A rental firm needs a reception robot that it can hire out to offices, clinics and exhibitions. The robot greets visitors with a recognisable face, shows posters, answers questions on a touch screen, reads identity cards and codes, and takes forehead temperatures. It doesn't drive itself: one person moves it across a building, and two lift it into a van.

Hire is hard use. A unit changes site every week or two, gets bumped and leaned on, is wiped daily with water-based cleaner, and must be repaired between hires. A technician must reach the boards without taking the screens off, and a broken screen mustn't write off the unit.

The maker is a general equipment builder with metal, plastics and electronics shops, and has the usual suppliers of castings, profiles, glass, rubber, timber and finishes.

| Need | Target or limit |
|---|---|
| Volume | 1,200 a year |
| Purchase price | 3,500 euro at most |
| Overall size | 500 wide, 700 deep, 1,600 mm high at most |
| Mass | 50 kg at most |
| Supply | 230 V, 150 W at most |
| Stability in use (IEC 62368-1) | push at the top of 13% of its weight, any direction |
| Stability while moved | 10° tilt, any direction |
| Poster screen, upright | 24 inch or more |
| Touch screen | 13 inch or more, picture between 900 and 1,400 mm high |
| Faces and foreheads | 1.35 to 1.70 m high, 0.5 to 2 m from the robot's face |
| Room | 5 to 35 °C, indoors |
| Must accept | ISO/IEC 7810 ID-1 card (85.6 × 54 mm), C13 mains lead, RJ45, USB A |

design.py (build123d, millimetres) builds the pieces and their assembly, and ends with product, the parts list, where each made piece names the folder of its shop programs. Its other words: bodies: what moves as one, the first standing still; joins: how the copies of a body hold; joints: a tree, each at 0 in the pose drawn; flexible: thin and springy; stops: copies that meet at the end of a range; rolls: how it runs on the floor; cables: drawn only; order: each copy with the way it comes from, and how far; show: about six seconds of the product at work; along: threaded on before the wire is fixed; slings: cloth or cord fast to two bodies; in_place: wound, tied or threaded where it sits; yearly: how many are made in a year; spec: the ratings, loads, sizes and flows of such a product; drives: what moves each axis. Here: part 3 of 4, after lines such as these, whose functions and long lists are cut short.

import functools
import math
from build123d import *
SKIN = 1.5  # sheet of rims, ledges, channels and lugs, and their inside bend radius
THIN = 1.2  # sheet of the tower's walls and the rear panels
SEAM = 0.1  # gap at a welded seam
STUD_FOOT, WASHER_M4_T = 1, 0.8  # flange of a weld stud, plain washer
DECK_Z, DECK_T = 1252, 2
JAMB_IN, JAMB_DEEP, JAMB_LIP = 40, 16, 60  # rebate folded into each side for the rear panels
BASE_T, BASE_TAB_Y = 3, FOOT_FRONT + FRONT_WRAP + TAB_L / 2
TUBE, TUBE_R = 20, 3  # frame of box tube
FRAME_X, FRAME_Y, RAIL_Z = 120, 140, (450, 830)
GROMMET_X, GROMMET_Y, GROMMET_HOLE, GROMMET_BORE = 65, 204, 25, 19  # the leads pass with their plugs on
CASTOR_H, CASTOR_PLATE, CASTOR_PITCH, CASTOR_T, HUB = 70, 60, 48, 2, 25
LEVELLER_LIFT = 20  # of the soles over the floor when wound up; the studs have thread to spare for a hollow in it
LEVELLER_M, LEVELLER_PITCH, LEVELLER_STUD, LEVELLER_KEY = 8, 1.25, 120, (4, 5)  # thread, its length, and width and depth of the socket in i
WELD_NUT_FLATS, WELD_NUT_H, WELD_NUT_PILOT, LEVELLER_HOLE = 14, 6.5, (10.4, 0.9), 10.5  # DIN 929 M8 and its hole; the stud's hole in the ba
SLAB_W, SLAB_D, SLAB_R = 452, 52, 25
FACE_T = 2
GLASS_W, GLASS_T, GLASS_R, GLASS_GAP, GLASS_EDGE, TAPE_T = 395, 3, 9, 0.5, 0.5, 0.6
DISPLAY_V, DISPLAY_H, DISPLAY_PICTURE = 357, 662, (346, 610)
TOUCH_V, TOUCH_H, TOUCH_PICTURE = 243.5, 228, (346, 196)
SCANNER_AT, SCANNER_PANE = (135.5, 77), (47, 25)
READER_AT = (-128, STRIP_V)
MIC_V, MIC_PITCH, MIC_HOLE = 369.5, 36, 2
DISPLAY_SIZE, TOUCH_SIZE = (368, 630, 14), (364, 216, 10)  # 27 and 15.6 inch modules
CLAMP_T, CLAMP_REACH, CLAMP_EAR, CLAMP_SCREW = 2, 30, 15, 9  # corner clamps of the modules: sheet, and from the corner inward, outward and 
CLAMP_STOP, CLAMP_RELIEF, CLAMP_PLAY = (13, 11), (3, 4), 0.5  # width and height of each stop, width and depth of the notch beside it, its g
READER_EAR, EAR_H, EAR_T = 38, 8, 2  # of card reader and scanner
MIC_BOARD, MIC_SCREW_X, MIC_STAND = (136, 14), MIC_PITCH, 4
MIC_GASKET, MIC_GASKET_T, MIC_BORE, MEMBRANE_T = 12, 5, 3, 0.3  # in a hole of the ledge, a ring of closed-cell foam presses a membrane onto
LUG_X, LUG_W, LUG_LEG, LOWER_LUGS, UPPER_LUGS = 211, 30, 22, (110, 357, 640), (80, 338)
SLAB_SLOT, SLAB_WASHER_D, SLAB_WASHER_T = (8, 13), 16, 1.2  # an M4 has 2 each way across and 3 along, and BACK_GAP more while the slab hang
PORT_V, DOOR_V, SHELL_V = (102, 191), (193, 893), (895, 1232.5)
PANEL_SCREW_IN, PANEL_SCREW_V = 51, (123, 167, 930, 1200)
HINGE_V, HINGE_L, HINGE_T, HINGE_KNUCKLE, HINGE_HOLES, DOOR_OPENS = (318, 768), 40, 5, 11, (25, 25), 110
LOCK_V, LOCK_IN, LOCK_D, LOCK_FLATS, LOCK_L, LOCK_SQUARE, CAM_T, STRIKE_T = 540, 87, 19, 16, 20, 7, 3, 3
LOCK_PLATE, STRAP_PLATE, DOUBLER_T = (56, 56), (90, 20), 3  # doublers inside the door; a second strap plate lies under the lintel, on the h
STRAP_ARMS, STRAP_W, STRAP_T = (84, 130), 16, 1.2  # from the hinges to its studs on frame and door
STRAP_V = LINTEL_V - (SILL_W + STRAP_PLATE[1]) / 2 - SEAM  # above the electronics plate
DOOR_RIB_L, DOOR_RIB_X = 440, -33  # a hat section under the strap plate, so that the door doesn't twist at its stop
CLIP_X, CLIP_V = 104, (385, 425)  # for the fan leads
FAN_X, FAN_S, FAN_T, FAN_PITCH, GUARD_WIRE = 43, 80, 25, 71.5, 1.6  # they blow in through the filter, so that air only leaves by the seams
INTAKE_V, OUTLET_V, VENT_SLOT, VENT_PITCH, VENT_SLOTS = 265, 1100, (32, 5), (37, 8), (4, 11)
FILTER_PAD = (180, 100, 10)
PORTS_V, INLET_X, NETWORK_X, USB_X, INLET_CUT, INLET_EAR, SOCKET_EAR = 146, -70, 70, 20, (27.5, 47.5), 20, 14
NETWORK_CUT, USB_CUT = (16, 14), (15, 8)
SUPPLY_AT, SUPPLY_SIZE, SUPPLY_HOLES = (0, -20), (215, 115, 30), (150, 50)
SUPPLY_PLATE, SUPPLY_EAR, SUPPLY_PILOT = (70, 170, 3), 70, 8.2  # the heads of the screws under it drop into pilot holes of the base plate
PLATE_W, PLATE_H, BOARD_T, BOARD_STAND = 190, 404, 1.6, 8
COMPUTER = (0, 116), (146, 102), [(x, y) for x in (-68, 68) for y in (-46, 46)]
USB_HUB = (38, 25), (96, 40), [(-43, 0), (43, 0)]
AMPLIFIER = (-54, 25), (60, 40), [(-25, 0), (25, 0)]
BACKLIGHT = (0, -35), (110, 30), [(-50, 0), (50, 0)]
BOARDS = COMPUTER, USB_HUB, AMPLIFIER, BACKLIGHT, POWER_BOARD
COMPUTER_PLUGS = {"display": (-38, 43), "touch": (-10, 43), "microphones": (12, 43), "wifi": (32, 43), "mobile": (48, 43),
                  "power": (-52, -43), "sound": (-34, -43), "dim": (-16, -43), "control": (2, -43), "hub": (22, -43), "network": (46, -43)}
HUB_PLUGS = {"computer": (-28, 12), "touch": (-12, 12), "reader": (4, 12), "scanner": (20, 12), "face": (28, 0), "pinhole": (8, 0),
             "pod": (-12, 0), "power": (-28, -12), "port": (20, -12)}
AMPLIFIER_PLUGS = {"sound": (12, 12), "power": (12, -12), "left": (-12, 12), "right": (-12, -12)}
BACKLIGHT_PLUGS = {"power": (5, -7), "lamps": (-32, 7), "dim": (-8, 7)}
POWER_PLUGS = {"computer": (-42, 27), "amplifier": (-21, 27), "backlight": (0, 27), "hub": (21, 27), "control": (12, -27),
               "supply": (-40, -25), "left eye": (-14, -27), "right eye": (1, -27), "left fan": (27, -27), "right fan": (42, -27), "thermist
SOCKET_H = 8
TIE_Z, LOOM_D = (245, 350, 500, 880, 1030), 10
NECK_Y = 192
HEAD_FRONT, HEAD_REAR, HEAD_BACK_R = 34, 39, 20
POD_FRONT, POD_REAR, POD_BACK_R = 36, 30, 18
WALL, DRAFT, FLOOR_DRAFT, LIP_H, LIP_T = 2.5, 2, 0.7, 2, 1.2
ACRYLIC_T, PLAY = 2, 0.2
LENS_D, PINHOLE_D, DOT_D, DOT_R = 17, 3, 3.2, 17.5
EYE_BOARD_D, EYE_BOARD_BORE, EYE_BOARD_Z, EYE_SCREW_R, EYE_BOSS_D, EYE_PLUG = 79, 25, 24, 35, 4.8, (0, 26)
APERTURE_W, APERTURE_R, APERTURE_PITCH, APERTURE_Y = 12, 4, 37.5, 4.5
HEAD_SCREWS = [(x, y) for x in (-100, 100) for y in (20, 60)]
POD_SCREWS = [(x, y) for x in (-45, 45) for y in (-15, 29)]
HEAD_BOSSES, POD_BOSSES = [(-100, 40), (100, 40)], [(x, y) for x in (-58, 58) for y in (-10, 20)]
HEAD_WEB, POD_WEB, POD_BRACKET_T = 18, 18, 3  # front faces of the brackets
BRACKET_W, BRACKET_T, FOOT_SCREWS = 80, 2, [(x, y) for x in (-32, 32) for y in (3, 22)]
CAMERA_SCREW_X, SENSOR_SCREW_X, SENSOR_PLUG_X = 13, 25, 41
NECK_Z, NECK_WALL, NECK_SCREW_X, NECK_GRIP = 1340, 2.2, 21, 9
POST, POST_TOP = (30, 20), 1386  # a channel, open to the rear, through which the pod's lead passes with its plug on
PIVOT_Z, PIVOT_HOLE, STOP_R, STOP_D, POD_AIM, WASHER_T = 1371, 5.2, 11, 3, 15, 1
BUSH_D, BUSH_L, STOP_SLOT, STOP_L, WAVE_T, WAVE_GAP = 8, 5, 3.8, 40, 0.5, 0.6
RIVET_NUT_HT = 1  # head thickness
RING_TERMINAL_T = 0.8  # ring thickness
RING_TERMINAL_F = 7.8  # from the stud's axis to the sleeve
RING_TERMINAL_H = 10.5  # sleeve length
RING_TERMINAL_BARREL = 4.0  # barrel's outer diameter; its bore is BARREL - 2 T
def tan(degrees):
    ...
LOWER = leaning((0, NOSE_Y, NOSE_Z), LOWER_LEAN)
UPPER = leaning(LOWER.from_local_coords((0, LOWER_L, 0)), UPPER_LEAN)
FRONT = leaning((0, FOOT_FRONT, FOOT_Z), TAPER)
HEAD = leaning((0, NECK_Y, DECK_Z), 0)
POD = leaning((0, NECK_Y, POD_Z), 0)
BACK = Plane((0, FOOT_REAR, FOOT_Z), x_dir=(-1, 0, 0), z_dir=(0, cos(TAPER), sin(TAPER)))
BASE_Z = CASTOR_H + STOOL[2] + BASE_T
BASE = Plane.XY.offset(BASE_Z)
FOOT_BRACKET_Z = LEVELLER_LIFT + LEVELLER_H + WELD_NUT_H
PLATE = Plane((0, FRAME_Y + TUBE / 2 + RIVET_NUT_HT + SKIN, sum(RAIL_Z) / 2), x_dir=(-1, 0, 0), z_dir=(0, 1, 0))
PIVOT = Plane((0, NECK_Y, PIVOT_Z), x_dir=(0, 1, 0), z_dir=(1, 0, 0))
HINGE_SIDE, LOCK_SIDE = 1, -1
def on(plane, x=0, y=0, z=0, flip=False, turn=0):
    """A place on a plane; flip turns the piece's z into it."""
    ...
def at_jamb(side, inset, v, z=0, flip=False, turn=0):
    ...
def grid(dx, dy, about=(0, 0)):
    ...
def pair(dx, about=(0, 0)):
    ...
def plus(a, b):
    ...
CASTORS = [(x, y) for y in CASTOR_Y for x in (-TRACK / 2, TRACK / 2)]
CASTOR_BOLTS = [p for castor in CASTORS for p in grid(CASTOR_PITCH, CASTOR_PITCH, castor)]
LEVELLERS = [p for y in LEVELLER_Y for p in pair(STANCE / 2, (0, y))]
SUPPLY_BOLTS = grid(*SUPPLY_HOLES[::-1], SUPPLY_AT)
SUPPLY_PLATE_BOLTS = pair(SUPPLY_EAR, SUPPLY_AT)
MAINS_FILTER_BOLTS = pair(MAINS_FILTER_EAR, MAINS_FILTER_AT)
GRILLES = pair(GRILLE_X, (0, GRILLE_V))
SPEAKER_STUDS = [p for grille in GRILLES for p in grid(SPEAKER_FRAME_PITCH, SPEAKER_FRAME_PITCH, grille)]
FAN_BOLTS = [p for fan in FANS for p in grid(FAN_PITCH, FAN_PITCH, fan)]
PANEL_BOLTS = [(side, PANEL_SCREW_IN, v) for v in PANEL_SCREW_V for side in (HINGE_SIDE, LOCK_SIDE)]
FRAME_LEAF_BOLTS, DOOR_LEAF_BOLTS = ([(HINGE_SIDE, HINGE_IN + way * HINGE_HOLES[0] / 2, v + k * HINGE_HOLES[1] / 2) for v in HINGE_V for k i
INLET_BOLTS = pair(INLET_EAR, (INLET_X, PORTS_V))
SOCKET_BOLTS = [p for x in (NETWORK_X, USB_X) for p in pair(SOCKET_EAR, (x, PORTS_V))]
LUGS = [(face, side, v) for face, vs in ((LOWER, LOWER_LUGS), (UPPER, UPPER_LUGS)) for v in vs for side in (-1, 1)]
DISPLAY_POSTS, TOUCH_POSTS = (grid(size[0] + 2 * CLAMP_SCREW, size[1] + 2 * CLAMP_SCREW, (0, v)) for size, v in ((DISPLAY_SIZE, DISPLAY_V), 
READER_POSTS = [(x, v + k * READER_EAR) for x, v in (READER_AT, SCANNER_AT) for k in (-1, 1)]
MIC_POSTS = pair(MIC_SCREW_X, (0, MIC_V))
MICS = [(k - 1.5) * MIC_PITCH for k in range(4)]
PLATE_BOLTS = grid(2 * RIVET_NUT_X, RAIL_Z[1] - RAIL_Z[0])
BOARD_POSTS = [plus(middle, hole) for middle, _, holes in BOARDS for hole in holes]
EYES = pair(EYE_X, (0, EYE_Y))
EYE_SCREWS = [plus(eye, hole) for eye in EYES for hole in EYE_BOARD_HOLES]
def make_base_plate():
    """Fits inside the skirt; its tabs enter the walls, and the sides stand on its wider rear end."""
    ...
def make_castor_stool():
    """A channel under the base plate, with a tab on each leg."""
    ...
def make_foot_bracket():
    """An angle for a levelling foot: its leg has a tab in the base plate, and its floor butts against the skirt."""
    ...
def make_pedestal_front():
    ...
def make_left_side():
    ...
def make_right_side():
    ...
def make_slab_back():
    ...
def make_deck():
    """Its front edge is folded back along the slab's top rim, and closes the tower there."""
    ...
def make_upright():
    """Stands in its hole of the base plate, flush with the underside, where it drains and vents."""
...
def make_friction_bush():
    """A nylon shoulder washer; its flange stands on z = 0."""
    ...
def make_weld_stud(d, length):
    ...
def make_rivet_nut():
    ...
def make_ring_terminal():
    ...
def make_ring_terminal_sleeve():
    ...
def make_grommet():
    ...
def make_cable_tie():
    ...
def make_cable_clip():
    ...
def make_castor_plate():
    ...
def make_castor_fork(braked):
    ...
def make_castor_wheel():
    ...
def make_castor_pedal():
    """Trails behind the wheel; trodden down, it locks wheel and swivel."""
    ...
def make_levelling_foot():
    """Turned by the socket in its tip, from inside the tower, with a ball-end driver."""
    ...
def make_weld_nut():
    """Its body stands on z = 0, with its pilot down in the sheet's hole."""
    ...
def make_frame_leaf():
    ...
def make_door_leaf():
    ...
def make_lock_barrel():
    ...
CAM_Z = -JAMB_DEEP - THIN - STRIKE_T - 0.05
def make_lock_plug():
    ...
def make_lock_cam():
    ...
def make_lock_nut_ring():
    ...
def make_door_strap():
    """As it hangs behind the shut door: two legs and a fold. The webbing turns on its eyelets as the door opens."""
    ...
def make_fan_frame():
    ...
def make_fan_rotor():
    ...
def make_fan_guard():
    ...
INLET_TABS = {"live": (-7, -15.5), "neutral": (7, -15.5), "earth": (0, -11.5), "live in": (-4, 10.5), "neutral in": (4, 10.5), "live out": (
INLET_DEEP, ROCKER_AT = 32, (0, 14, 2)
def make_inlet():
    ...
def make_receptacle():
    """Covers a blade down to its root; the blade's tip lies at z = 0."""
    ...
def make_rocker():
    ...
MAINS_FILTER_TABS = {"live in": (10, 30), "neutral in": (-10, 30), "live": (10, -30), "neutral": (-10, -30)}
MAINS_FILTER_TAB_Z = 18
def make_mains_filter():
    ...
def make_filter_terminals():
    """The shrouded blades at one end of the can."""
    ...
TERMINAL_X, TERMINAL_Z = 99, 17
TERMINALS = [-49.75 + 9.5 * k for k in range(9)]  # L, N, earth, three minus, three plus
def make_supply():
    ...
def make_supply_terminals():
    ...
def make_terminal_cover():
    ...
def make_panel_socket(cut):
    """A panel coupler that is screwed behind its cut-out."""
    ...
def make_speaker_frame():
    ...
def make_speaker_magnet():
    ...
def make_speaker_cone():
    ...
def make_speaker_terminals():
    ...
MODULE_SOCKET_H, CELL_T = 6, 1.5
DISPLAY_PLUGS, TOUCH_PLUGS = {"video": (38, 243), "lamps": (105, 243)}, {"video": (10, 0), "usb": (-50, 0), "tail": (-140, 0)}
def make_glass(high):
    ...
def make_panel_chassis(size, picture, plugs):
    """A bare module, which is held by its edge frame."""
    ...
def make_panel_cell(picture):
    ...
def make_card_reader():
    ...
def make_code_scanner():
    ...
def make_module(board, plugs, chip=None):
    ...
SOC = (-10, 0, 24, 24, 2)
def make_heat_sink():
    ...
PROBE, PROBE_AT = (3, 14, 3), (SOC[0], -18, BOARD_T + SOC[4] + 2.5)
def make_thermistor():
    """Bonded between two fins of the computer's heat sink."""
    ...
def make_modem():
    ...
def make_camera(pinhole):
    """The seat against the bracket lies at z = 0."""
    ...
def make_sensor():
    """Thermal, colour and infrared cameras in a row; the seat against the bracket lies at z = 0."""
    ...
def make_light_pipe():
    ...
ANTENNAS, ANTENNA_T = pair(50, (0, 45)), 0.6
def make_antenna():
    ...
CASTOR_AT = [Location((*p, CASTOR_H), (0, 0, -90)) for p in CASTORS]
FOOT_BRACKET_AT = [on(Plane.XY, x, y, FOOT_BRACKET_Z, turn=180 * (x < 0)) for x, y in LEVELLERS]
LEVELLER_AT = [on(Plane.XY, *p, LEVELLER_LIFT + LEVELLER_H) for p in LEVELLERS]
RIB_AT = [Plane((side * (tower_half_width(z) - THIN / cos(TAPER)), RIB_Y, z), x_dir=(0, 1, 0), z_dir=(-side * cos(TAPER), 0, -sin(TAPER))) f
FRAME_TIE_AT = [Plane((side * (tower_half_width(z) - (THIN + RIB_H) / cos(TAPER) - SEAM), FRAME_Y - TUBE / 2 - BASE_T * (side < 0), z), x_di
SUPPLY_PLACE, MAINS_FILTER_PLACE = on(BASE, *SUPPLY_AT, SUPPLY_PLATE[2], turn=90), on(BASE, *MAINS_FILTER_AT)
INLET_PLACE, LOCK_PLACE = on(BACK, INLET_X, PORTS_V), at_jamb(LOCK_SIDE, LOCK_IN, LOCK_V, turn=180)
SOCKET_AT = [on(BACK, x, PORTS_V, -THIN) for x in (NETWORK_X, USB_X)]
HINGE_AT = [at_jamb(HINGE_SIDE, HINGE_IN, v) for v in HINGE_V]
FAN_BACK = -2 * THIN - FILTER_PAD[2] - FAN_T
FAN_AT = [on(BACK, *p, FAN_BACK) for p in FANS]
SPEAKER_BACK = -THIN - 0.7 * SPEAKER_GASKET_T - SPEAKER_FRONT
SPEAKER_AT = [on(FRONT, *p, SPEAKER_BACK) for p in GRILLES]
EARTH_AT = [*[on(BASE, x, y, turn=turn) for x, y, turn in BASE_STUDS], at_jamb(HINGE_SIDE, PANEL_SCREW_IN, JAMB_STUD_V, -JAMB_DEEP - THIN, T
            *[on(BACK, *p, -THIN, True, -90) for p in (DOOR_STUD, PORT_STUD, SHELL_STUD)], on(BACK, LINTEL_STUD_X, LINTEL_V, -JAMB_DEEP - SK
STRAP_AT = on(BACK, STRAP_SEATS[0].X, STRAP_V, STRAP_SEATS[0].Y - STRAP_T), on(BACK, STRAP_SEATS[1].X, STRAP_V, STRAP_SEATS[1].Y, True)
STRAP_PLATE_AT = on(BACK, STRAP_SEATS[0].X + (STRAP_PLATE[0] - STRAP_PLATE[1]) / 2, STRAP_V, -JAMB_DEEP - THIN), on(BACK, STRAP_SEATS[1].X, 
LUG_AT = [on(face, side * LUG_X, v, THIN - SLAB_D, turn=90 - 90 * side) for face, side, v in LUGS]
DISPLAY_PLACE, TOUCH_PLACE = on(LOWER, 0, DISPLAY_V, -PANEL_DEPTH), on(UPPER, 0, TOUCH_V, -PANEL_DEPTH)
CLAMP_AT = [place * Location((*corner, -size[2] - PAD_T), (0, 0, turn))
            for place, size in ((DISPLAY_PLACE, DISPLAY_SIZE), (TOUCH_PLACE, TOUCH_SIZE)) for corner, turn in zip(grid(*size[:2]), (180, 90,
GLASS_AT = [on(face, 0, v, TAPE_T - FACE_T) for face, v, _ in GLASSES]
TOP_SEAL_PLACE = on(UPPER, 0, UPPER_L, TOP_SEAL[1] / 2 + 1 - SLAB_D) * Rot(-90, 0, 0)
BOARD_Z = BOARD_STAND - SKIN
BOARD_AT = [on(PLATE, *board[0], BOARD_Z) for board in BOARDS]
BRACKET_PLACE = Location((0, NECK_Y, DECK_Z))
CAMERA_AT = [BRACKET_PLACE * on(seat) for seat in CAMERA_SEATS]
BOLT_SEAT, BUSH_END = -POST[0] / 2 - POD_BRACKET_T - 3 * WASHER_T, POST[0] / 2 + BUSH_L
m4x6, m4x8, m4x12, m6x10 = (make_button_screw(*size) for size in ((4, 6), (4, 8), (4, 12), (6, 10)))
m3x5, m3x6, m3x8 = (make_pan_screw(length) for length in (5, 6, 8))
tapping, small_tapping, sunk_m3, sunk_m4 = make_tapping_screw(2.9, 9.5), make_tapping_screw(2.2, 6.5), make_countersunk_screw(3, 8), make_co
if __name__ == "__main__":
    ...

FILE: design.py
    clinch_m3, clinch_m4, clinch_m6, nut_m3, nut_m4 = make_clinch_nut(3), make_clinch_nut(4), make_clinch_nut(6), make_lock_nut(3), make_lock_nut(4)
    m4_post_20, m4_post_16, m3_post_8, m3_post_4 = (make_standoff(*size) for size in ((4, 20), (4, 16), (3, 8), (3, MIC_STAND)))
    stud_m3, stud_m4, washer_m4, washer_m5 = make_weld_stud(3, 12), make_weld_stud(4, 10), make_sleeve(4.3, 9, WASHER_M4_T), make_sleeve(5.3, 10, WASHER_T)
    upright, rail, rivet_nut, lug, strap_plate, clip, tie = make_upright(), make_rail(), make_rivet_nut(), make_slab_lug(), make_strap_plate(), make_cable_clip(), make_cable_tie()
    panel_clamp, clamp_pad, membrane, slab_washer = make_panel_clamp(), make_clamp_pad(), make_acoustic_membrane(), make_sleeve(4.3, SLAB_WASHER_D, SLAB_WASHER_T)
    side_rib, frame_tie, filter_terminals, receptacle, mic_gasket = make_side_rib(), make_frame_tie(), make_filter_terminals(), make_receptacle(), make_microphone_gasket()
    castor_plate, castor_fork, castor_wheel = make_castor_plate(), make_castor_fork(False), make_castor_wheel()
    brake_fork, castor_pedal, castor_stool, fan_stud = make_castor_fork(True), make_castor_pedal(), make_castor_stool(), make_clinch_stud(4, 35)
    foot_bracket, weld_nut, levelling_foot = make_foot_bracket(), make_weld_nut(), make_levelling_foot()
    speaker_frame, speaker_magnet, speaker_cone, speaker_tags = make_speaker_frame(), make_speaker_magnet(), make_speaker_cone(), make_speaker_terminals()
    speaker_gasket, ring_terminal, ring_sleeve = make_speaker_gasket(), make_ring_terminal(), make_ring_terminal_sleeve()
    fan_frame, fan_rotor, fan_guard, frame_leaf, door_leaf = make_fan_frame(), make_fan_rotor(), make_fan_guard(), make_frame_leaf(), make_door_leaf()
    eye_ring, eye_board, light_pipe, antenna, grommet = make_eye_ring(), make_eye_board(), make_light_pipe(), make_antenna(), make_grommet()
    assembly = Compound(children=[
        on(BASE) * make_base_plate(),  # Base plate-1
        Location() * make_pedestal_front(),  # Pedestal front-1
        Location() * make_left_side(),  # Left side-1
        Location() * make_right_side(),  # Right side-1
        Location() * make_slab_back(),  # Slab back-1
        Location((0, 0, DECK_Z)) * make_deck(),  # Deck-1
        *[on(BASE, x, FRAME_Y, -BASE_T) * upright for x in (-FRAME_X, FRAME_X)],  # Upright
        *[Location((0, FRAME_Y, z)) * rail for z in RAIL_Z],  # Rail
        *[on(place) * side_rib for place in RIB_AT],  # Side rib
        *[on(place) * frame_tie for place in FRAME_TIE_AT],  # Frame tie
        *[on(PLATE, *p, -SKIN - RIVET_NUT_HT) * rivet_nut for p in PLATE_BOLTS],  # Rivet nut
        at_jamb(LOCK_SIDE, PANEL_SCREW_IN, LOCK_V, -JAMB_DEEP - THIN) * make_strike(),  # Strike-1
        on(BACK, z=-JAMB_DEEP) * make_sill(),  # Sill-1
        on(BACK, z=-JAMB_DEEP) * make_lintel(),  # Lintel-1
        *[at_jamb(*p, -JAMB_DEEP - THIN) * m4_post_16 for p in PANEL_BOLTS],  # Panel standoff
        *[on(Plane.XY, x, GROMMET_Y, DECK_Z) * grommet for x in (-GROMMET_X, GROMMET_X)],  # Grommet
        *[on(Plane.XY, x, FRAME_Y, z) * tie for x in (-FRAME_X, FRAME_X) for z in TIE_Z],  # Cable tie
        *[on(Plane.XY, *p, CASTOR_H) * castor_stool for p in CASTORS],  # Castor stool
        *[place * castor_plate for place in CASTOR_AT[:2]],  # Castor plate
        *[place * castor_fork for place in CASTOR_AT[:2]],  # Castor fork
        *[place * castor_wheel for place in CASTOR_AT[:2]],  # Castor wheel
        *[place * castor_plate for place in CASTOR_AT[2:]],  # Brake castor plate
        *[place * brake_fork for place in CASTOR_AT[2:]],  # Brake castor fork
        *[place * castor_wheel for place in CASTOR_AT[2:]],  # Brake castor wheel
        *[place * castor_pedal for place in CASTOR_AT[2:]],  # Brake pedal
        *[on(Plane.XY, *p, CASTOR_H + BASE_T) * clinch_m6 for p in CASTOR_BOLTS],  # Castor nut
        *[on(Plane.XY, *p, CASTOR_H - CASTOR_T, True) * m6x10 for p in CASTOR_BOLTS],  # Castor screw, thread lock
        *[place * foot_bracket for place in FOOT_BRACKET_AT],  # Foot bracket
        *[on(Plane.XY, *p, FOOT_BRACKET_Z, True) * weld_nut for p in LEVELLERS],  # Foot weld nut
        *[place * levelling_foot for place in LEVELLER_AT],  # Levelling foot
        SUPPLY_PLACE * make_supply(),  # Power supply-1
        SUPPLY_PLACE * make_supply_terminals(),  # Supply terminal block-1
        SUPPLY_PLACE * make_terminal_cover(),  # Terminal cover-1
        on(BASE, *SUPPLY_AT) * make_supply_plate(),  # Supply plate-1
        *[on(BASE, *p, 0, True) * m4x6 for p in SUPPLY_BOLTS],  # Supply screw
        *[on(BASE, *p, -BASE_T, True) * clinch_m4 for p in SUPPLY_PLATE_BOLTS],  # Supply plate nut
        *[on(BASE, *p, SUPPLY_PLATE[2]) * m4x12 for p in SUPPLY_PLATE_BOLTS],  # Supply plate screw
        MAINS_FILTER_PLACE * make_mains_filter(),  # Mains filter-1
        *[MAINS_FILTER_PLACE * Rot(0, 0, turn) * filter_terminals for turn in (0, 180)],  # Mains filter terminal block
        *[on(BASE, *p, -BASE_T, True) * clinch_m4 for p in MAINS_FILTER_BOLTS],  # Mains filter nut
        *[on(BASE, *p, 1) * m4x8 for p in MAINS_FILTER_BOLTS],  # Mains filter screw
        *[place * stud_m4 for place in EARTH_AT],  # Earth stud
        *[place * Pos(0, 0, STUD_FOOT) * ring_terminal for place in EARTH_AT],  # Earth terminal
        *[place * Pos(0, 0, STUD_FOOT) * ring_sleeve for place in EARTH_AT],  # Earth terminal sleeve
        *[place * Pos(0, 0, STUD_FOOT + RING_TERMINAL_T) * washer_m4 for place in EARTH_AT],  # Earth washer
        *[place * Pos(0, 0, STUD_FOOT + RING_TERMINAL_T + WASHER_M4_T) * nut_m4 for place in EARTH_AT],  # Earth nut
        *[on(FRONT, *p, -THIN, True) * stud_m3 for p in SPEAKER_STUDS],  # Speaker stud
        *[on(FRONT, *p, -THIN, True) * speaker_gasket for p in GRILLES],  # Speaker gasket
        *[place * speaker_frame for place in SPEAKER_AT],  # Speaker frame
        *[place * speaker_magnet for place in SPEAKER_AT],  # Speaker magnet
        *[place * speaker_cone for place in SPEAKER_AT],  # Speaker cone
        *[place * speaker_tags for place in SPEAKER_AT],  # Speaker terminals
        *[on(FRONT, *p, SPEAKER_BACK, True) * nut_m3 for p in SPEAKER_STUDS],  # Speaker nut
        Location() * make_face_plate(),  # Face plate-1
        Location() * make_lower_rim(),  # Lower rim-1
        Location() * make_upper_rim(),  # Upper rim-1
        TOP_SEAL_PLACE * make_top_seal(),  # Top seal-1
        on(LOWER, z=-FACE_T) * make_display_ledge(),  # Display ledge-1
        on(UPPER, z=-FACE_T) * make_touch_ledge(),  # Touch ledge-1
        *[place * lug for place in LUG_AT],  # Slab lug
        *[place * Pos(0, 0, SKIN) * clinch_m4 for place in LUG_AT],  # Lug nut
        *[on(face, side * LUG_X, v, -SLAB_D, True) * slab_washer for face, side, v in LUGS],  # Slab washer
        *[on(face, side * LUG_X, v, -SLAB_D - SLAB_WASHER_T, True) * m4x8 for face, side, v in LUGS],  # Slab screw
        *[on(LOWER, *p, -FACE_T, True) * m4_post_20 for p in DISPLAY_POSTS],  # Display standoff
        *[on(UPPER, *p, -FACE_T, True) * m4_post_16 for p in TOUCH_POSTS],  # Touch standoff
        *[on(UPPER, *p, -FACE_T, True) * m3_post_8 for p in READER_POSTS],  # Reader standoff
        *[on(UPPER, *p, -FACE_T, True) * m3_post_4 for p in MIC_POSTS],  # Microphone standoff
        GLASS_AT[0] * Pos(0, 0, -TAPE_T) * make_display_tape(),  # Display tape-1
        GLASS_AT[1] * Pos(0, 0, -TAPE_T) * make_touch_tape(),  # Touch tape-1
        GLASS_AT[2] * Pos(0, 0, -TAPE_T) * make_reader_tape(),  # Reader tape-1
        GLASS_AT[0] * make_glass(DISPLAY_H),  # Display glass-1
        GLASS_AT[1] * make_glass(TOUCH_H),  # Touch glass-1
        GLASS_AT[2] * make_reader_glass(),  # Reader glass-1
        DISPLAY_PLACE * make_panel_chassis(DISPLAY_SIZE, DISPLAY_PICTURE, DISPLAY_PLUGS),  # Display module-1
        DISPLAY_PLACE * make_panel_cell(DISPLAY_PICTURE),  # Display cell-1
        TOUCH_PLACE * make_panel_chassis(TOUCH_SIZE, TOUCH_PICTURE, TOUCH_PLUGS),  # Touch display module-1
        TOUCH_PLACE * make_panel_cell(TOUCH_PICTURE),  # Touch display cell-1
        DISPLAY_PLACE * make_display_gasket(),  # Display gasket-1
        TOUCH_PLACE * make_touch_gasket(),  # Touch gasket-1
        *[place * panel_clamp for place in CLAMP_AT],  # Panel clamp
        *[place * Pos(CLAMP_PLAY - CLAMP_T, CLAMP_PLAY - CLAMP_T) * clamp_pad for place in CLAMP_AT],  # Clamp pad
        *[on(Plane(place), CLAMP_SCREW, CLAMP_SCREW, -CLAMP_T, True) * m4x8 for place in CLAMP_AT],  # Clamp screw
        on(UPPER, *READER_AT, -FACE_T) * make_card_reader(),  # Card reader-1
        on(UPPER, *SCANNER_AT, -FACE_T) * make_code_scanner(),  # Code scanner-1
        *[on(UPPER, *p, -FACE_T - EAR_H - EAR_T, True) * m3x6 for p in READER_POSTS],  # Reader screw
        *[on(UPPER, x, MIC_V, -FACE_T, True) * membrane for x in MICS],  # Acoustic membrane
        *[on(UPPER, x, MIC_V, -FACE_T - MEMBRANE_T, True) * mic_gasket for x in MICS],  # Microphone gasket
        on(UPPER, 0, MIC_V, -FACE_T - MIC_STAND, True) * make_microphone_board(),  # Microphone board-1
        *[on(UPPER, *p, -FACE_T - MIC_STAND - BOARD_T, True) * m3x5 for p in MIC_POSTS],  # Microphone screw
        on(PLATE) * make_electronics_plate(),  # Electronics plate-1
        *[on(PLATE, *p) * m4x12 for p in PLATE_BOLTS],  # Plate screw
        *[on(PLATE, *p, -SKIN) * m3_post_8 for p in BOARD_POSTS],  # Board standoff
        *[on(PLATE, *p, BOARD_Z + BOARD_T) * m3x6 for p in BOARD_POSTS],  # Board screw
        BOARD_AT[0] * make_module(COMPUTER, COMPUTER_PLUGS, SOC),  # Computer board-1
        BOARD_AT[0] * make_heat_sink(),  # Computer heat sink-1
        BOARD_AT[0] * Pos(*PROBE_AT) * make_thermistor(),  # Thermistor-1
        BOARD_AT[0] * make_modem(),  # Modem-1
        BOARD_AT[1] * make_module(USB_HUB, HUB_PLUGS, (-4, -11, 10, 10, 1.5)),  # USB hub-1
        BOARD_AT[2] * make_module(AMPLIFIER, AMPLIFIER_PLUGS, (0, 0, 22, 12, 7)),  # Amplifier-1
        BOARD_AT[3] * make_module(BACKLIGHT, BACKLIGHT_PLUGS, (28, 0, 20, 20, 9)),  # Backlight driver-1
        BOARD_AT[4] * make_power_board(),  # Power board-1
        on(BACK) * make_port_panel(),  # Port panel-1
        on(BACK) * make_rear_shell(),  # Rear shell-1
        *[at_jamb(*p) * m4x8 for p in PANEL_BOLTS],  # Panel screw
        INLET_PLACE * make_inlet(),  # Mains inlet-1
        INLET_PLACE * make_rocker(),  # Mains rocker-1
        *[INLET_PLACE * Pos(*p, -INLET_DEEP) * receptacle for p in INLET_TABS.values()],  # Blade receptacle
        *[on(BACK, *p, -THIN, True) * clinch_m3 for p in INLET_BOLTS],  # Inlet nut
        *[on(BACK, *p, 3) * sunk_m3 for p in INLET_BOLTS],  # Inlet screw
        SOCKET_AT[0] * make_panel_socket(NETWORK_CUT),  # Network socket-1
        SOCKET_AT[1] * make_panel_socket(USB_CUT),  # USB socket-1
        *[on(BACK, *p) * m3x6 for p in SOCKET_BOLTS],  # Socket screw
        on(BACK) * make_door(),  # Door-1
        on(BACK, DOOR_RIB_X, STRAP_V - (STRAP_PLATE[1] + DOOR_RIB_L) / 2 - SEAM, -THIN, True, 90) * make_door_rib(),  # Door rib-1
        on(BACK, z=-JAMB_DEEP) * make_door_seal(),  # Door seal-1
        LOCK_PLACE * Pos(0, 0, -THIN) * make_lock_plate(),  # Lock plate-1
        *[place * strap_plate for place in STRAP_PLATE_AT],  # Strap plate
        *[on(BACK, CLIP_X, v, -THIN, True) * clip for v in CLIP_V],  # Cable clip
        *[place * frame_leaf for place in HINGE_AT],  # Hinge frame leaf
        *[place * door_leaf for place in HINGE_AT],  # Hinge door leaf
        *[at_jamb(*p, -THIN, True) * clinch_m4 for p in FRAME_LEAF_BOLTS + DOOR_LEAF_BOLTS],  # Hinge nut
        *[at_jamb(*p, HINGE_T) * sunk_m4 for p in FRAME_LEAF_BOLTS + DOOR_LEAF_BOLTS],  # Hinge screw, thread lock
        LOCK_PLACE * make_lock_barrel(),  # Lock barrel-1
        LOCK_PLACE * make_lock_plug(),  # Lock plug-1
        LOCK_PLACE * Pos(0, 0, -DOUBLER_T) * make_lock_nut_ring(),  # Lock nut-1
        LOCK_PLACE * Pos(0, 0, CAM_Z) * make_lock_cam(),  # Lock cam-1
        LOCK_PLACE * Pos(0, 0, CAM_Z - CAM_T - WASHER_M4_T) * washer_m4,  # Cam washer-1
        on(Plane(LOCK_PLACE), z=CAM_Z - CAM_T - WASHER_M4_T, flip=True) * m4x8,  # Cam screw, thread lock-1
        on(BACK, 0, STRAP_V) * make_door_strap(),  # Door strap-1
        *[place * Pos(0, 0, -STUD_FOOT) * stud_m4 for place in STRAP_AT],  # Strap stud
        *[place * Pos(0, 0, STRAP_T) * washer_m4 for place in STRAP_AT],  # Strap washer
        *[place * Pos(0, 0, STRAP_T + WASHER_M4_T) * nut_m4 for place in STRAP_AT],  # Strap nut
        on(BACK, 0, INTAKE_V, -THIN, True) * make_filter_holder(),  # Filter holder-1
        on(BACK, 0, INTAKE_V, -THIN, True) * make_filter_pad(),  # Filter pad-1
        *[place * fan_frame for place in FAN_AT],  # Fan frame
        *[place * fan_rotor for place in FAN_AT],  # Fan rotor
        *[place * Pos(0, 0, -GUARD_WIRE) * fan_guard for place in FAN_AT],  # Fan guard
        *[on(BACK, *p, -THIN - FILTER_PAD[2], True) * fan_stud for p in FAN_BOLTS],  # Fan stud
        *[on(BACK, *p, FAN_BACK - GUARD_WIRE, True) * nut_m4 for p in FAN_BOLTS],  # Fan nut
        BRACKET_PLACE * make_head_bracket(),  # Head bracket-1
        *[BRACKET_PLACE * Pos(*p, BRACKET_T) * clinch_m4 for p in FOOT_SCREWS],  # Head nut
        *[on(Plane(BRACKET_PLACE), *p, -DECK_T, True) * m4x8 for p in FOOT_SCREWS],  # Head screw
        BRACKET_PLACE * Pos(0, 0, BRACKET_T) * make_neck_post(),  # Neck post-1
        Location((0, NECK_Y, NECK_Z)) * make_neck(),  # Neck-1
        *[on(Plane.XY, x, NECK_Y, NECK_Z - BRACKET_T, True) * tapping for x, _ in pair(NECK_SCREW_X)],  # Neck screw
        on(HEAD) * make_head_front(),  # Head front-1
        on(HEAD) * make_head_rear(),  # Head rear-1
        on(HEAD, z=HEAD_FRONT - ACRYLIC_T) * make_head_face(),  # Head face-1
        *[on(HEAD, *p, EYE_BOARD_Z) * eye_ring for p in EYES],  # Eye ring
        on(HEAD, *EYES[0], HEAD_FRONT - ACRYLIC_T) * make_pinhole_window(),  # Pinhole window-1
        on(HEAD, *EYES[1], HEAD_FRONT - ACRYLIC_T) * make_lens_window(),  # Lens window-1
        *[on(HEAD, x, y + DOT_R, HEAD_FRONT) * light_pipe for x, y in EYES],  # Light pipe

        *[on(HEAD, *p, EYE_BOARD_Z - BOARD_T) * eye_board for p in EYES],  # Eye board
        *[on(HEAD, *p, EYE_BOARD_Z - BOARD_T, True) * small_tapping for p in EYE_SCREWS],  # Eye board screw
        CAMERA_AT[0] * make_camera(True),  # Pinhole camera-1
        CAMERA_AT[1] * make_camera(False),  # Face camera-1
        *[place * Pos(*p, BRACKET_T) * m3x6 for place in CAMERA_AT for p in pair(CAMERA_SCREW_X)],  # Camera screw
        *[on(HEAD, *p, WALL - HEAD_REAR) * antenna for p in ANTENNAS],  # Antenna
        *[on(HEAD, *p, HEAD_WEB - BRACKET_T, True) * tapping for p in HEAD_BOSSES],  # Head front screw
        *[on(HEAD, *p, -WALL, True) * tapping for p in HEAD_SCREWS],  # Head rear screw
        on(POD) * make_pod_bracket(),  # Pod bracket-1
        on(POD) * make_pod_front(),  # Pod front-1
        on(POD) * make_pod_rear(),  # Pod rear-1
        on(POD, z=POD_FRONT - ACRYLIC_T) * make_pod_bezel(),  # Pod bezel-1
        on(POD, z=POD_FRONT - ACRYLIC_T) * make_pod_window(),  # Pod window-1
        on(POD, 0, APERTURE_Y, POD_WEB) * make_sensor(),  # Thermal camera-1
        *[on(POD, x, APERTURE_Y, POD_WEB - POD_BRACKET_T, True) * m3x8 for x, _ in pair(SENSOR_SCREW_X)],  # Sensor screw
        *[on(POD, *p, POD_WEB - POD_BRACKET_T, True) * tapping for p in POD_BOSSES],  # Pod front screw
        *[on(POD, *p, -WALL, True) * tapping for p in POD_SCREWS],  # Pod rear screw
        on(PIVOT, z=BOLT_SEAT, flip=True) * make_button_screw(5, 50),  # Pivot bolt-1
        *[on(PIVOT, z=z) * washer_m5 for z in (BOLT_SEAT, BUSH_END)],  # Pivot washer
        on(PIVOT, z=BOLT_SEAT + WASHER_T) * washer_m5,  # Friction washer-1
        on(PIVOT, z=-POST[0] / 2 - WASHER_T) * make_friction_bush(),  # Friction bush-1
        on(PIVOT, z=BRACKET_T - POST[0] / 2) * make_sleeve(5.3, BUSH_D, POST[0] - BRACKET_T + BUSH_L),  # Pivot bush-1
        on(PIVOT, z=BUSH_END + WASHER_T) * make_sleeve(5.3, 10, WAVE_T),  # Wave washer-1
        on(PIVOT, z=BUSH_END + WASHER_T + WAVE_GAP) * make_lock_nut(5),  # Pivot nut-1
        on(PIVOT, 0, STOP_R, -STOP_L / 2) * make_sleeve(1.8, STOP_D, STOP_L),  # Stop pin-1
    ])


# The product

def at(place, x=0, y=0, z=0):
    """A point of a plane or place, in the robot's frame."""
    return Plane(place).from_local_coords((x, y, z)) if isinstance(place, Location) else place.from_local_coords((x, y, z))


def along(place, x=0, y=0, z=0):
    return at(place, x, y, z) - at(place)


def each(name, *numbers):
    """Copies of a piece: the first n, or from one number to another."""
    return [f"{name}-{k}" for k in range(numbers[0] if len(numbers) > 1 else 1, numbers[-1] + 1)]


def made(name, material, finish):
    return {name: {"folder": name.lower().replace(" ", "_"), "material": material, "finish": finish}}


def alike(material, finish, *names):
    return {k: v for name in names for k, v in made(name, material, finish).items()}


def standard(bought, *names, **more):
    return {name: {"bought": bought, **more} for name in names}


def unit(bought, *parts):
    """The parts of a bought unit, each as name, material, finish, grams and further words."""
    return {name: {"bought": bought, "material": material, "finish": finish, "grams": grams, **(more[0] if more else {})} for name, material, finish, grams, *more in parts}


def threads(d, places, z0, z1, male=False):
    return {"threads": [{"male": male, "d": d, "pitch": {3: 0.5, 4: 0.7, LEVELLER_M: LEVELLER_PITCH, 19: 1}[d], "from": [*p, z0], "to": [*p, z1]} for p in places]}


def joined(names, other, how):
    return [[name, other, how] for name in names]


def hinge(name, base, moves, point, axis, **more):
    return {"name": name, "type": "hinge", "on": base, "moves": moves, "at": point, "axis": axis, **more}


def put(names, *moves):
    """A step of the order; the moves lead from the place outward."""
    names = [names] if isinstance(names, str) else names
    if len(moves) == 1:
        return {"put": names, "from": Vector(moves[0]).normalized(), "travel": round(Vector(moves[0]).length)}
    return {"put": names, "path": list(moves)} if moves else {"put": names}


def group(name, steps, *moves):
    return [{"group": name, "steps": steps}, put("@" + name, *moves)]


def earthing(k, *moves):
    return [put(names, *moves) for names in ([f"Earth terminal-{k}", f"Earth terminal sleeve-{k}"], f"Earth washer-{k}", f"Earth nut-{k}")]


def lead(d, colour, *way):
    """A cable through corner points, which lie on the frame unless they come as (body, point)."""
    bodies, points = zip(*[p if isinstance(p, tuple) else ("frame", p) for p in way])
    runs = [b - a for a, b in zip(points, points[1:])]
    through = [[bodies[0], points[0], runs[0].normalized()]]
    for k, (a, b) in enumerate(zip(runs, runs[1:])):
        room = min(a.length * (0.9 if k == 0 else 0.48), b.length * (0.9 if k == len(runs) - 2 else 0.48))
        cut = min(max(4.5 * d * tan(a.get_angle(b) / 2), 3 * d), room)
        through += [[bodies[k + 1], points[k + 1] + run.normalized() * cut * hand, run.normalized()] for run, hand in ((a, -1), (b, 1))]
    return {"d": d, "finish": colour + " plastic", "through": through + [[bodies[-1], points[-1], runs[-1].normalized()]]}


PLUGS = dict(zip(("computer", "hub", "amplifier", "backlight", "power"), zip(BOARDS, (COMPUTER_PLUGS, HUB_PLUGS, AMPLIFIER_PLUGS, BACKLIGHT_PLUGS, POWER_PLUGS))))
SIGNAL_SIDE, POWER_SIDE = 1, -1


def plug(board, name, level):
    """Out of a socket on the electronics plate, up to a level."""
    (middle, *_), plugs = PLUGS[board]
    top = BOARD_Z + BOARD_T + (0 if board == "power" else SOCKET_H)
    return [at(PLATE, *plus(middle, plugs[name]), z) for z in (top, level)]


def lane(side, k, z):
    """Place k of the loom behind an upright, at a height."""
    return Vector(-side * (FRAME_X + (k % 4 - 1.5) * 4.2), FRAME_Y + TUBE / 2 + 2.6 + k // 4 * 4.4, z)


def into_loom(board, name, level, side, k, z):
    """From a socket across to its upright, and along that to a height."""
    start = plug(board, name, level)
    way = math.copysign(1, z - start[1].Z)
    return [*start, Vector(lane(side, k, 0).X, start[1].Y, start[1].Z), lane(side, k, start[1].Z + way * 70), lane(side, k, z)]


def jumper(d, colour, a, b, level):
    return lead(d, colour, *plug(*a, level), *plug(*b, level)[::-1])


def into_head(hand, dx, dy, z=-52):
    """In line with one of the deck's grommets, z above the deck."""
    return Vector(hand * (GROMMET_X + dx), GROMMET_Y + dy, DECK_Z + z)


def tab(name, z=0):
    return at(INLET_PLACE, *INLET_TABS[name], -INLET_DEEP - z)


def filter_tab(name, out=0):
    x, y = MAINS_FILTER_TABS[name]
    return at(MAINS_FILTER_PLACE, x, y + math.copysign(out, y), MAINS_FILTER_TAB_Z)


def terminal(k, out=0):
    return at(SUPPLY_PLACE, TERMINAL_X + 3.3 + out, TERMINALS[k], TERMINAL_Z + 2)


def ring(k, out=0):
    return at(EARTH_AT[k - 1], RING_TERMINAL_F + RING_TERMINAL_H + out, 0, STUD_FOOT + RING_TERMINAL_BARREL / 2)


def behind(place, p, size, out=0):
    """At a socket on the back of a display module."""
    return at(place, *p, -size[2] - MODULE_SOCKET_H - out)


def on_door(x, v, z=-5):
    return "door", at(BACK, x, v, z)


def from_above(across, v):
    """The way of a part inside the shut door, out through the opening for the rear shell."""
    return REARWARD * -38, along(BACK, across), along(BACK, 0, SHELL_V[0] + 80 - v), REARWARD * 150


def head_point(x, y, z):
    return at(HEAD, x, y, z)


WHITE, EARTH = "#f2f2f0 paint", "green"
CASTOR_NAMES = ["front left", "front right", "rear left", "rear right"]
CASTOR_COPIES = [(f"{kind} plate-{k}", f"{kind} fork-{k}", f"{kind} wheel-{k}") for kind in ("Castor", "Brake castor") for k in (1, 2)]
X, Y, Z = Vector(1, 0, 0), Vector(0, 1, 0), Vector(0, 0, 1)
REARWARD, LOWER_OUT, UPPER_OUT = BACK.z_dir, LOWER.z_dir, UPPER.z_dir
OVER_SILL = FRONT.z_dir * -120, Z * 90, Y * 520
ROUND_JAMB = REARWARD * -14, along(BACK, -30), REARWARD * 120
LOOM_FOOT = BASE_Z + 112  # where the leads leave the uprights
FEET_DOWN = 360 * LEVELLER_LIFT / LEVELLER_PITCH

product = {
    "name": "Dual-screen reception kiosk robot",
    "yearly": 1200,
    "pieces": {
        **alike("steel DC01", WHITE, "Pedestal front", "Left side", "Right side", "Slab back", "Sill", "Lintel", "Face plate", "Lower rim", "Upper rim", "Display ledge", "Touch ledge",
                "Deck", "Side rib", "Slab lug", "Port panel", "Rear shell", "Door", "Door rib", "Filter holder"),
        **alike("mild steel S235", WHITE, "Base plate", "Castor stool", "Foot bracket", "Strike", "Lock plate", "Strap plate", "Frame tie", "Upright", "Rail"),
        **alike("galvanised steel DX51D", "zinc steel", "Panel clamp", "Electronics plate", "Supply plate", "Pod bracket"),
        **alike("steel DC01", "zinc steel", "Head bracket", "Neck post"),
        **alike("ABS", "#f2f2f0 plastic", "Head front", "Head rear", "Pod front", "Pod rear"),
        **made("Neck", "ABS", "#d8d9da plastic"),
        **made("Eye ring", "PC", "white plastic"),
        **made("Reader glass", "acrylic", "clear"),  # unbroken; the scanner looks through a window in the black tape
        **alike("acrylic", "#08080a plastic", "Head face", "Pod bezel"),
        **alike("acrylic", "#1a1b1d plastic", "Pod window", "Lens window", "Pinhole window"),
        **alike("foam", "#08080a plastic", "Display tape", "Touch tape", "Reader tape", "Display gasket", "Touch gasket"),
        **alike("foam", "dark grey plastic", "Microphone gasket", "Speaker gasket", "Door seal", "Top seal", "Filter pad"),
        **made("Clamp pad", "rubber EPDM", "black rubber"),
        **alike("FR4", "green plastic", "Power board", "Microphone board", "Eye board"),
        **standard("ISO7380 M4x6", "Supply screw"),  # the supply allows 3 mm of screw in its floor
        **standard("ISO7380 M4x8", "Mains filter screw", "Slab screw", "Clamp screw", "Panel screw", "Head screw", "Cam screw, thread lock"),
        **standard("ISO7380 M4x12", "Plate screw", "Supply plate screw"),
        **standard("ISO7380 M5x50", "Pivot bolt"),
        **standard("ISO7380 M6x10", "Castor screw, thread lock"),
        **standard("ISO7045 M3x5", "Microphone screw"),
        **standard("ISO7045 M3x6", "Reader screw", "Board screw", "Socket screw", "Camera screw"),
        **standard("ISO7045 M3x8", "Sensor screw"),
        **standard("ISO10642 M3x8", "Inlet screw"),
        **standard("ISO10642 M4x10", "Hinge screw, thread lock"),
        **standard("TAPPING 2.9x9.5", "Neck screw", "Head front screw", "Head rear screw", "Pod front screw", "Pod rear screw"),
        **standard("TAPPING 2.2x6.5", "Eye board screw"),
        **standard("ISO10511 M3", "Speaker nut"),
        **standard("ISO10511 M4", "Earth nut", "Strap nut", "Fan nut"),
        **standard("ISO7040 M5", "Pivot nut"),
        **standard("ISO7089 M4", "Earth washer", "Strap washer", "Cam washer"),
        **standard("ISO7089 M5", "Pivot washer"),
        **standard("NYLON M5", "Friction washer"),
        **standard("DIN137 M5", "Wave washer"),
        **standard("CLINCH M3", "Inlet nut"),
        **standard("CLINCH M4", "Mains filter nut", "Supply plate nut", "Lug nut", "Hinge nut", "Head nut"),
        **standard("CLINCH M6", "Castor nut"),
        **standard("STANDOFF M3x4", "Microphone standoff"),
        **standard("STANDOFF M3x8", "Reader standoff", "Board standoff"),
        **standard("STANDOFF M4x16", "Panel standoff", "Touch standoff"),
        **standard("STANDOFF M4x20", "Display standoff"),
        **standard("STUD M4x35", "Fan stud"),
        **standard("weld stud M4 x 10, ISO 13918 PT, steel 4.8, copper plated", "Earth stud", "Strap stud", material="mild steel S235", finish="copper plated steel", grams=0.9, **threads(4, [(0, 0)], 2, 10, True)),
        **unit("weld stud M3 x 12, ISO 13918 PT, steel 4.8, copper plated", ("Speaker stud", "mild steel S235", "copper plated steel", 0.6, threads(3, [(0, 0)], 2, 12, True))),
        **unit("blind rivet nut M4, flat head, sheet 0.5-3, steel", ("Rivet nut", "zinc steel", "zinc steel", 1.4, threads(4, [(0, 0)], -5.5, -10))),
        **unit("large or penny washer M4, 16 x 1.2, zinc steel", ("Slab washer", "mild steel", "zinc steel", 1.76)),
        **unit("slotted spring pin ISO 8752 3 x 40", ("Stop pin", "spring steel", "blackened steel", 1.4)),
        **unit("steel spacer 8 x 5.3 x 33", ("Pivot bush", "zinc steel", "zinc steel", 7.3)),
        **unit("nylon shoulder washer M5, shank 7 x 2, flange 10 x 1", ("Friction bush", "PA6", "white plastic", 0.1)),
        **unit("fully insulated crimp receptacle for a 4.8 x 0.8 blade, 250 V", ("Blade receptacle", "PA6", "red plastic", 0.7)),
        **unit("adhesive cable clip 20 x 20", ("Cable clip", "PA6", "white plastic", 0.8)),
        **unit("self-adhesive acoustic vent 12 x 0.3, 4 open, water- and oil-repellent polyester mesh, IP54", ("Acoustic membrane", "PET", "black fabric", 0.04)),
        **unit("crimp ring terminal M4, blue, 1.5-2.5 mm2", ("Earth terminal", "copper, tinned", "tin", 0.74), ("Earth terminal sleeve", "pvc", "blue plastic", 0.09)),
        **unit("rubber grommet for a 25 mm hole, 25 x 19, 2 mm panel", ("Grommet", "rubber", "black rubber", 2.7, {"flexible": True})),
        **unit("cable tie 3.6 x 140, nylon, 180 N", ("Cable tie", "PA6", "black plastic", 0.5, {"flexible": True})),
        **unit("short-trail swivel castor, top plate 60 x 60, 50 x 20 rubber, swing radius 42, 40 kg",
               ("Castor plate", "zinc steel", "zinc steel", 86), ("Castor fork", "zinc steel", "zinc steel", 93), ("Castor wheel", "rubber", "black rubber", 33)),
        **unit("short-trail swivel castor with brake, 50 x 20 rubber, plate 60 x 60, 40 kg", ("Brake castor plate", "zinc steel", "zinc steel", 86),
               ("Brake castor fork", "zinc steel", "zinc steel", 111), ("Brake castor wheel", "rubber", "black rubber", 33), ("Brake pedal", "zinc steel", "black lacquer", 26)),  # it locks wheel and swivel
        **unit("levelling foot, fixed base M8 x 120, PA6 base 25, 100 kg, hexagon socket in the tip, nylon locking strip",  # the strip keeps it as set, up or down
               ("Levelling foot", "zinc steel", "zinc steel", 44, threads(LEVELLER_M, [(0, 0)], 0, LEVELLER_STUD, True))),
        **unit("hexagon weld nut DIN 929 M8, plain steel", ("Foot weld nut", "mild steel S235", WHITE, 6, threads(LEVELLER_M, [(0, 0)], 0, WELD_NUT_H))),  # coated with the tower, its thread masked
        **unit("torque hinge 40 x 40, right, 0.5 N m, for M4",  # the pair holds four times the 0.25 N m with which the leaning door would swing shut
               ("Hinge frame leaf", "zinc die-cast", "black paint", 38.5), ("Hinge door leaf", "zinc die-cast", "black paint", 26.6)),
        **unit("cam lock cylinder 19 x 20 with a 7 mm square drive, quarter turn, 2 keys", ("Lock barrel", "zinc die-cast", "chrome", 21, threads(19, [(0, 0)], 0, -LOCK_L, True)),
               ("Lock plug", "zinc die-cast", "chrome", 17, threads(4, [(0, 0)], CAM_Z - CAM_T + 0.1, CAM_Z + 6.5))),
        **unit("cam lock nut M19 x 1, 22 across flats", ("Lock nut", "zinc steel", "zinc steel", 3.2, threads(19, [(0, 0)], -THIN, -THIN - 3))),
        **unit("ramped lock cam 35 x 16 x 3 for a 7 mm square drive", ("Lock cam", "zinc steel", "zinc steel", 14)),
        **unit("door check strap, 16 mm webbing with two eyelets", ("Door strap", "webbing", "black fabric", 7, {"flexible": True})),
        **unit("axial fan 80 x 80 x 25, closed corners, with its brushless motor, 12 V 2.2 W, 3000 rpm, 64 m3/h", ("Fan frame", "pbt, glass-filled", "black plastic", 44), ("Fan rotor", "pbt, glass-filled", "dark grey plastic", 30)),
        **unit("wire finger guard for an 80 mm fan", ("Fan guard", "zinc steel", "chrome", 16)),
        **unit("IEC appliance inlet with switch and fuse T3.15 A, C14, 10 A, screwed", ("Mains inlet", "pa6", "black plastic", 28), ("Mains rocker", "pc", "red plastic", 1.5)),
        **unit("mains EMI filter 250 V 6 A, chassis mount", ("Mains filter", "zinc steel", "tin", 64), ("Mains filter terminal block", "pa6", "black plastic", 3)),
        **unit("enclosed power supply 115/230 V to 12 V 200 W, 17 A, 215 x 115 x 30",
               ("Power supply", "aluminium", "aluminium", 630, threads(4, grid(*SUPPLY_HOLES), 0, 4)), ("Supply terminal block", "pbt", "black plastic", 30), ("Terminal cover", "pc", "clear", 2.6)),
        **unit("RJ45 panel socket with lead", ("Network socket", "PVC", "black plastic", 18, threads(3, pair(SOCKET_EAR), 0, -7))),
        **unit("USB A panel socket with lead", ("USB socket", "PVC", "black plastic", 12, threads(3, pair(SOCKET_EAR), 0, -7))),
        **unit("full-range loudspeaker 52 x 52 x 32, 4 ohm, 5 W", ("Speaker frame", "zinc steel", "zinc steel", 67), ("Speaker magnet", "hard ferrite", "black ferrite", 37),
               ("Speaker cone", "paper", "black paper", 1.4, {"flexible": True}), ("Speaker terminals", "tinned brass on fibre board", "tin", 0.4)),
        **unit("tempered cover glass 395 x 662 x 3", ("Display glass", "glass", "clear", 1960)),
        **unit("tempered capacitive touch glass 395 x 228 x 3 with a flat lead", ("Touch glass", "glass", "#1e1d22 plastic", 675)),
        **unit("27 inch LCD module 1080 x 1920, 12 V 30 W", ("Display module", "galvanised steel", "zinc steel", 2400),
               ("Display cell", "glass", "#b4c4de plastic", 700)),
        **unit("15.6 inch LCD module 1920 x 1080 with touch controller, 12 V 10 W", ("Touch display module", "galvanised steel", "zinc steel", 600),
               ("Touch display cell", "glass", "#2b2931 plastic", 200)),
        **unit("contactless identity card reader 13.56 MHz with ferrite backing, in a plastic carrier, USB 5 V 1 W", ("Card reader", "ABS", "black plastic", 35)),
        **unit("1D and 2D code reader module, USB 5 V 1.5 W", ("Code scanner", "ABS", "#e0e0e0 plastic", 70)),
        **unit("Android signage computer board, quad core, LVDS and eDP, Wi-Fi, with 4G card, 12 V 24 W",
               ("Computer board", "FR4", "green plastic", 110), ("Computer heat sink", "aluminium", "black paint", 50), ("Modem", "FR4", "tin", 11)),
        **unit("NTC thermistor probe 10 k, B 3950, with lead and plug", ("Thermistor", "epoxy", "black plastic", 0.3)),
        **unit("powered 7-port USB hub board, 12 V 18 W", ("USB hub", "FR4", "blue plastic", 35)),
        **unit("class D amplifier board 2 x 5 W, 12 V", ("Amplifier", "FR4", "blue plastic", 25)),
        **unit("LED backlight driver board 12 V 30 W", ("Backlight driver", "FR4", "green plastic", 30)),
        **unit("face camera module 1080p, M12 lens of 90 x 59 degrees, USB 5 V 1 W", ("Face camera", "aluminium", "#303032 paint", 30, threads(3, pair(CAMERA_SCREW_X), 0, -6))),
        **unit("pinhole camera module 1080p, lens of 90 x 59 degrees, USB 5 V 1 W", ("Pinhole camera", "aluminium", "#606064 paint", 26, threads(3, pair(CAMERA_SCREW_X), 0, -6))),
        **unit("thermal, colour and infrared camera module with a germanium lens, USB 5 V 2.5 W", ("Thermal camera", "aluminium", "#3c3c3e paint", 70, threads(3, pair(SENSOR_SCREW_X), 0, 6))),
        **unit("light pipe 3 x 8 with a collar, amber", ("Light pipe", "PC", "#f0a818 plastic", 0.1)),
        **unit("adhesive flat antenna 60 x 14, 4G and Wi-Fi", ("Antenna", "polyimide", "black plastic", 1)),
    },
    "bodies": {
        "frame": [],
        **{f"{name} fork": [fork] for name, (_, fork, _) in zip(CASTOR_NAMES, CASTOR_COPIES)},
        **{f"{name} wheel": [wheel] for name, (_, _, wheel) in zip(CASTOR_NAMES, CASTOR_COPIES)},
        **{f"{name} pedal": [pedal] for name, pedal in zip(CASTOR_NAMES[2:], each("Brake pedal", 2))},
        **{f"{name} leveller": [foot] for name, foot in zip(CASTOR_NAMES, each("Levelling foot", 4))},
        "door": ["Door-1", "Door rib-1", "Lock plate-1", "Strap plate-2", *each("Cable clip", 2), "Filter holder-1", "Filter pad-1", "Lock barrel-1", "Lock nut-1", "Earth stud-7", "Earth terminal-7", "Earth terminal sleeve-7", "Earth washer-7", "Earth nut-7", "Strap stud-2", "Strap washer-2", "Strap nut-2",
                 *each("Hinge door leaf", 2), *each("Hinge nut", 5, 8), *each("Hinge screw, thread lock", 5, 8), *each("Fan frame", 2), *each("Fan guard", 2), *each("Fan stud", 8), *each("Fan nut", 8)],
        "lock cam": ["Lock plug-1", "Lock cam-1", "Cam washer-1", "Cam screw, thread lock-1"],
        "rotor 1": ["Fan rotor-1"],
        "rotor 2": ["Fan rotor-2"],
        "rocker": ["Mains rocker-1"],
        "pod": ["Pod bracket-1", "Friction bush-1", "Pod front-1", "Pod rear-1", "Pod bezel-1", "Pod window-1", "Thermal camera-1",
                *each("Sensor screw", 2), *each("Pod front screw", 4), *each("Pod rear screw", 4)],
    },
    "joins": [
        # tower: tabs locate walls and base, a fixture the rails, ties and ribs; stitch welds inside, outer seams welded through and dressed
        *joined(["Pedestal front-1", "Left side-1", "Right side-1", *each("Upright", 2), *each("Castor stool", 4), *each("Earth stud", 4)], "Base plate-1", "weld"),
        *joined(["Pedestal front-1", "Left side-1", "Right side-1", *each("Upright", 2)], "Slab back-1", "weld"),
        *[[side, other, "weld"] for side in ("Left side-1", "Right side-1") for other in ("Pedestal front-1", "Deck-1", "Sill-1", "Lintel-1")],
        *[[rail, post, "weld"] for rail in each("Rail", 2) for post in each("Upright", 2)],
        *joined(each("Side rib", 2), "Left side-1", "weld"),
        *joined(each("Side rib", 3, 4), "Right side-1", "weld"),
        *[[f"Frame tie-{k + 1}", other, "weld"] for k in range(4) for other in (f"Side rib-{k + 1}", f"Upright-{k // 2 + 1}")],
        ["Strike-1", "Right side-1", "weld"],
        *joined(["Left side-1", "Lintel-1", "Strap stud-1"], "Strap plate-1", "weld"),
        ["Earth stud-5", "Left side-1", "weld"], ["Earth stud-10", "Lintel-1", "weld"],
        *joined(each("Speaker stud", 8), "Pedestal front-1", "weld"),
        *[[nut, f"Castor stool-{k // 4 + 1}", "press"] for k, nut in enumerate(each("Castor nut", 16))],
        *[[f"Foot bracket-{k}", other, "weld"] for k, side in enumerate(("Left side-1", "Right side-1") * 2, 1) for other in (f"Foot weld nut-{k}", "Base plate-1", side)],  # the nuts are projection welded
        *joined(each("Mains filter nut", 2) + each("Supply plate nut", 2), "Base plate-1", "press"),
        *joined(each("Panel standoff", 8)[::2] + each("Hinge nut", 4), "Left side-1", "press"),
        *joined(each("Panel standoff", 8)[1::2], "Right side-1", "press"),
        *[[nut, rail, "crimp"] for nut, rail in zip(each("Rivet nut", 4), each("Rail", 2) * 2)],
        *joined(each("Grommet", 2), "Deck-1", "snap"),
        *[[tie, f"Upright-{k // len(TIE_Z) + 1}", "tie"] for k, tie in enumerate(each("Cable tie", 2 * len(TIE_Z)))],
        *joined(["Left side-1", "Right side-1", "Sill-1", "Lintel-1"], "Door seal-1", "glue"),
        # slab: ledges spot welded, rims seam welded
        *joined(["Lower rim-1", "Upper rim-1", "Display ledge-1", "Touch ledge-1"], "Face plate-1", "weld"),
        ["Lower rim-1", "Upper rim-1", "weld"], ["Earth stud-6", "Touch ledge-1", "weld"],
        *joined(each("Slab lug", 6), "Lower rim-1", "weld"),
        *joined(each("Slab lug", 7, 10), "Upper rim-1", "weld"),
        *[[nut, lug, "press"] for nut, lug in zip(each("Lug nut", 10), each("Slab lug", 10))],
        *joined(each("Display standoff", 4), "Display ledge-1", "press"),
        *joined(each("Touch standoff", 4) + each("Reader standoff", 4) + each("Microphone standoff", 2), "Touch ledge-1", "press"),
        *joined(["Display ledge-1", "Display glass-1"], "Display tape-1", "glue"),
        *joined(["Touch ledge-1", "Touch glass-1"], "Touch tape-1", "glue"),
        *joined(["Touch ledge-1", "Reader glass-1"], "Reader tape-1", "glue"),
        *[[f"Acoustic membrane-{k}", other, "glue"] for k in range(1, 5) for other in ("Face plate-1", f"Microphone gasket-{k}")],
        ["Display gasket-1", "Display module-1", "glue"], ["Touch gasket-1", "Touch display module-1", "glue"], ["Top seal-1", "Upper rim-1", "glue"],
        *[[pad, clamp, "glue"] for pad, clamp in zip(each("Clamp pad", 8), each("Panel clamp", 8))],
        # panels
        *joined(each("Board standoff", len(BOARD_POSTS)), "Electronics plate-1", "press"),
        ["Computer heat sink-1", "Computer board-1", "glue"], ["Modem-1", "Computer board-1", "solder"],
        ["Thermistor-1", "Computer heat sink-1", "glue"],
        *joined(each("Inlet nut", 2), "Port panel-1", "press"),
        ["Earth stud-8", "Port panel-1", "weld"], ["Earth stud-9", "Rear shell-1", "weld"],
        *joined(each("Blade receptacle", len(INLET_TABS)), "Mains inlet-1", "press"),  # each grips its blade by a spring contact inside
        *joined(each("Hinge nut", 5, 8), "Door-1", "press"),
        *joined(["Filter holder-1", "Door rib-1", "Earth stud-7", "Lock plate-1", "Strap plate-2"], "Door-1", "weld"),
        ["Strap stud-2", "Strap plate-2", "weld"],
        *joined(each("Cable clip", 2), "Door-1", "glue"),
        *joined(each("Fan stud", 8), "Filter holder-1", "press"),
        ["Filter pad-1", "Filter holder-1", "rests"],
        # head and pod
        ["Neck post-1", "Head bracket-1", "weld"], ["Stop pin-1", "Neck post-1", "press"], ["Friction bush-1", "Pod bracket-1", "press"],
        *joined(each("Head nut", 4), "Head bracket-1", "press"),
        ["Head face-1", "Head front-1", "glue"], ["Pinhole window-1", "Eye ring-1", "glue"], ["Lens window-1", "Eye ring-2", "glue"],
        ["Light pipe-1", "Pinhole window-1", "glue"], ["Light pipe-2", "Lens window-1", "glue"],
        *joined(each("Antenna", 2), "Head rear-1", "glue"),
        *joined(["Pod bezel-1", "Pod window-1"], "Pod front-1", "glue"),
    ],
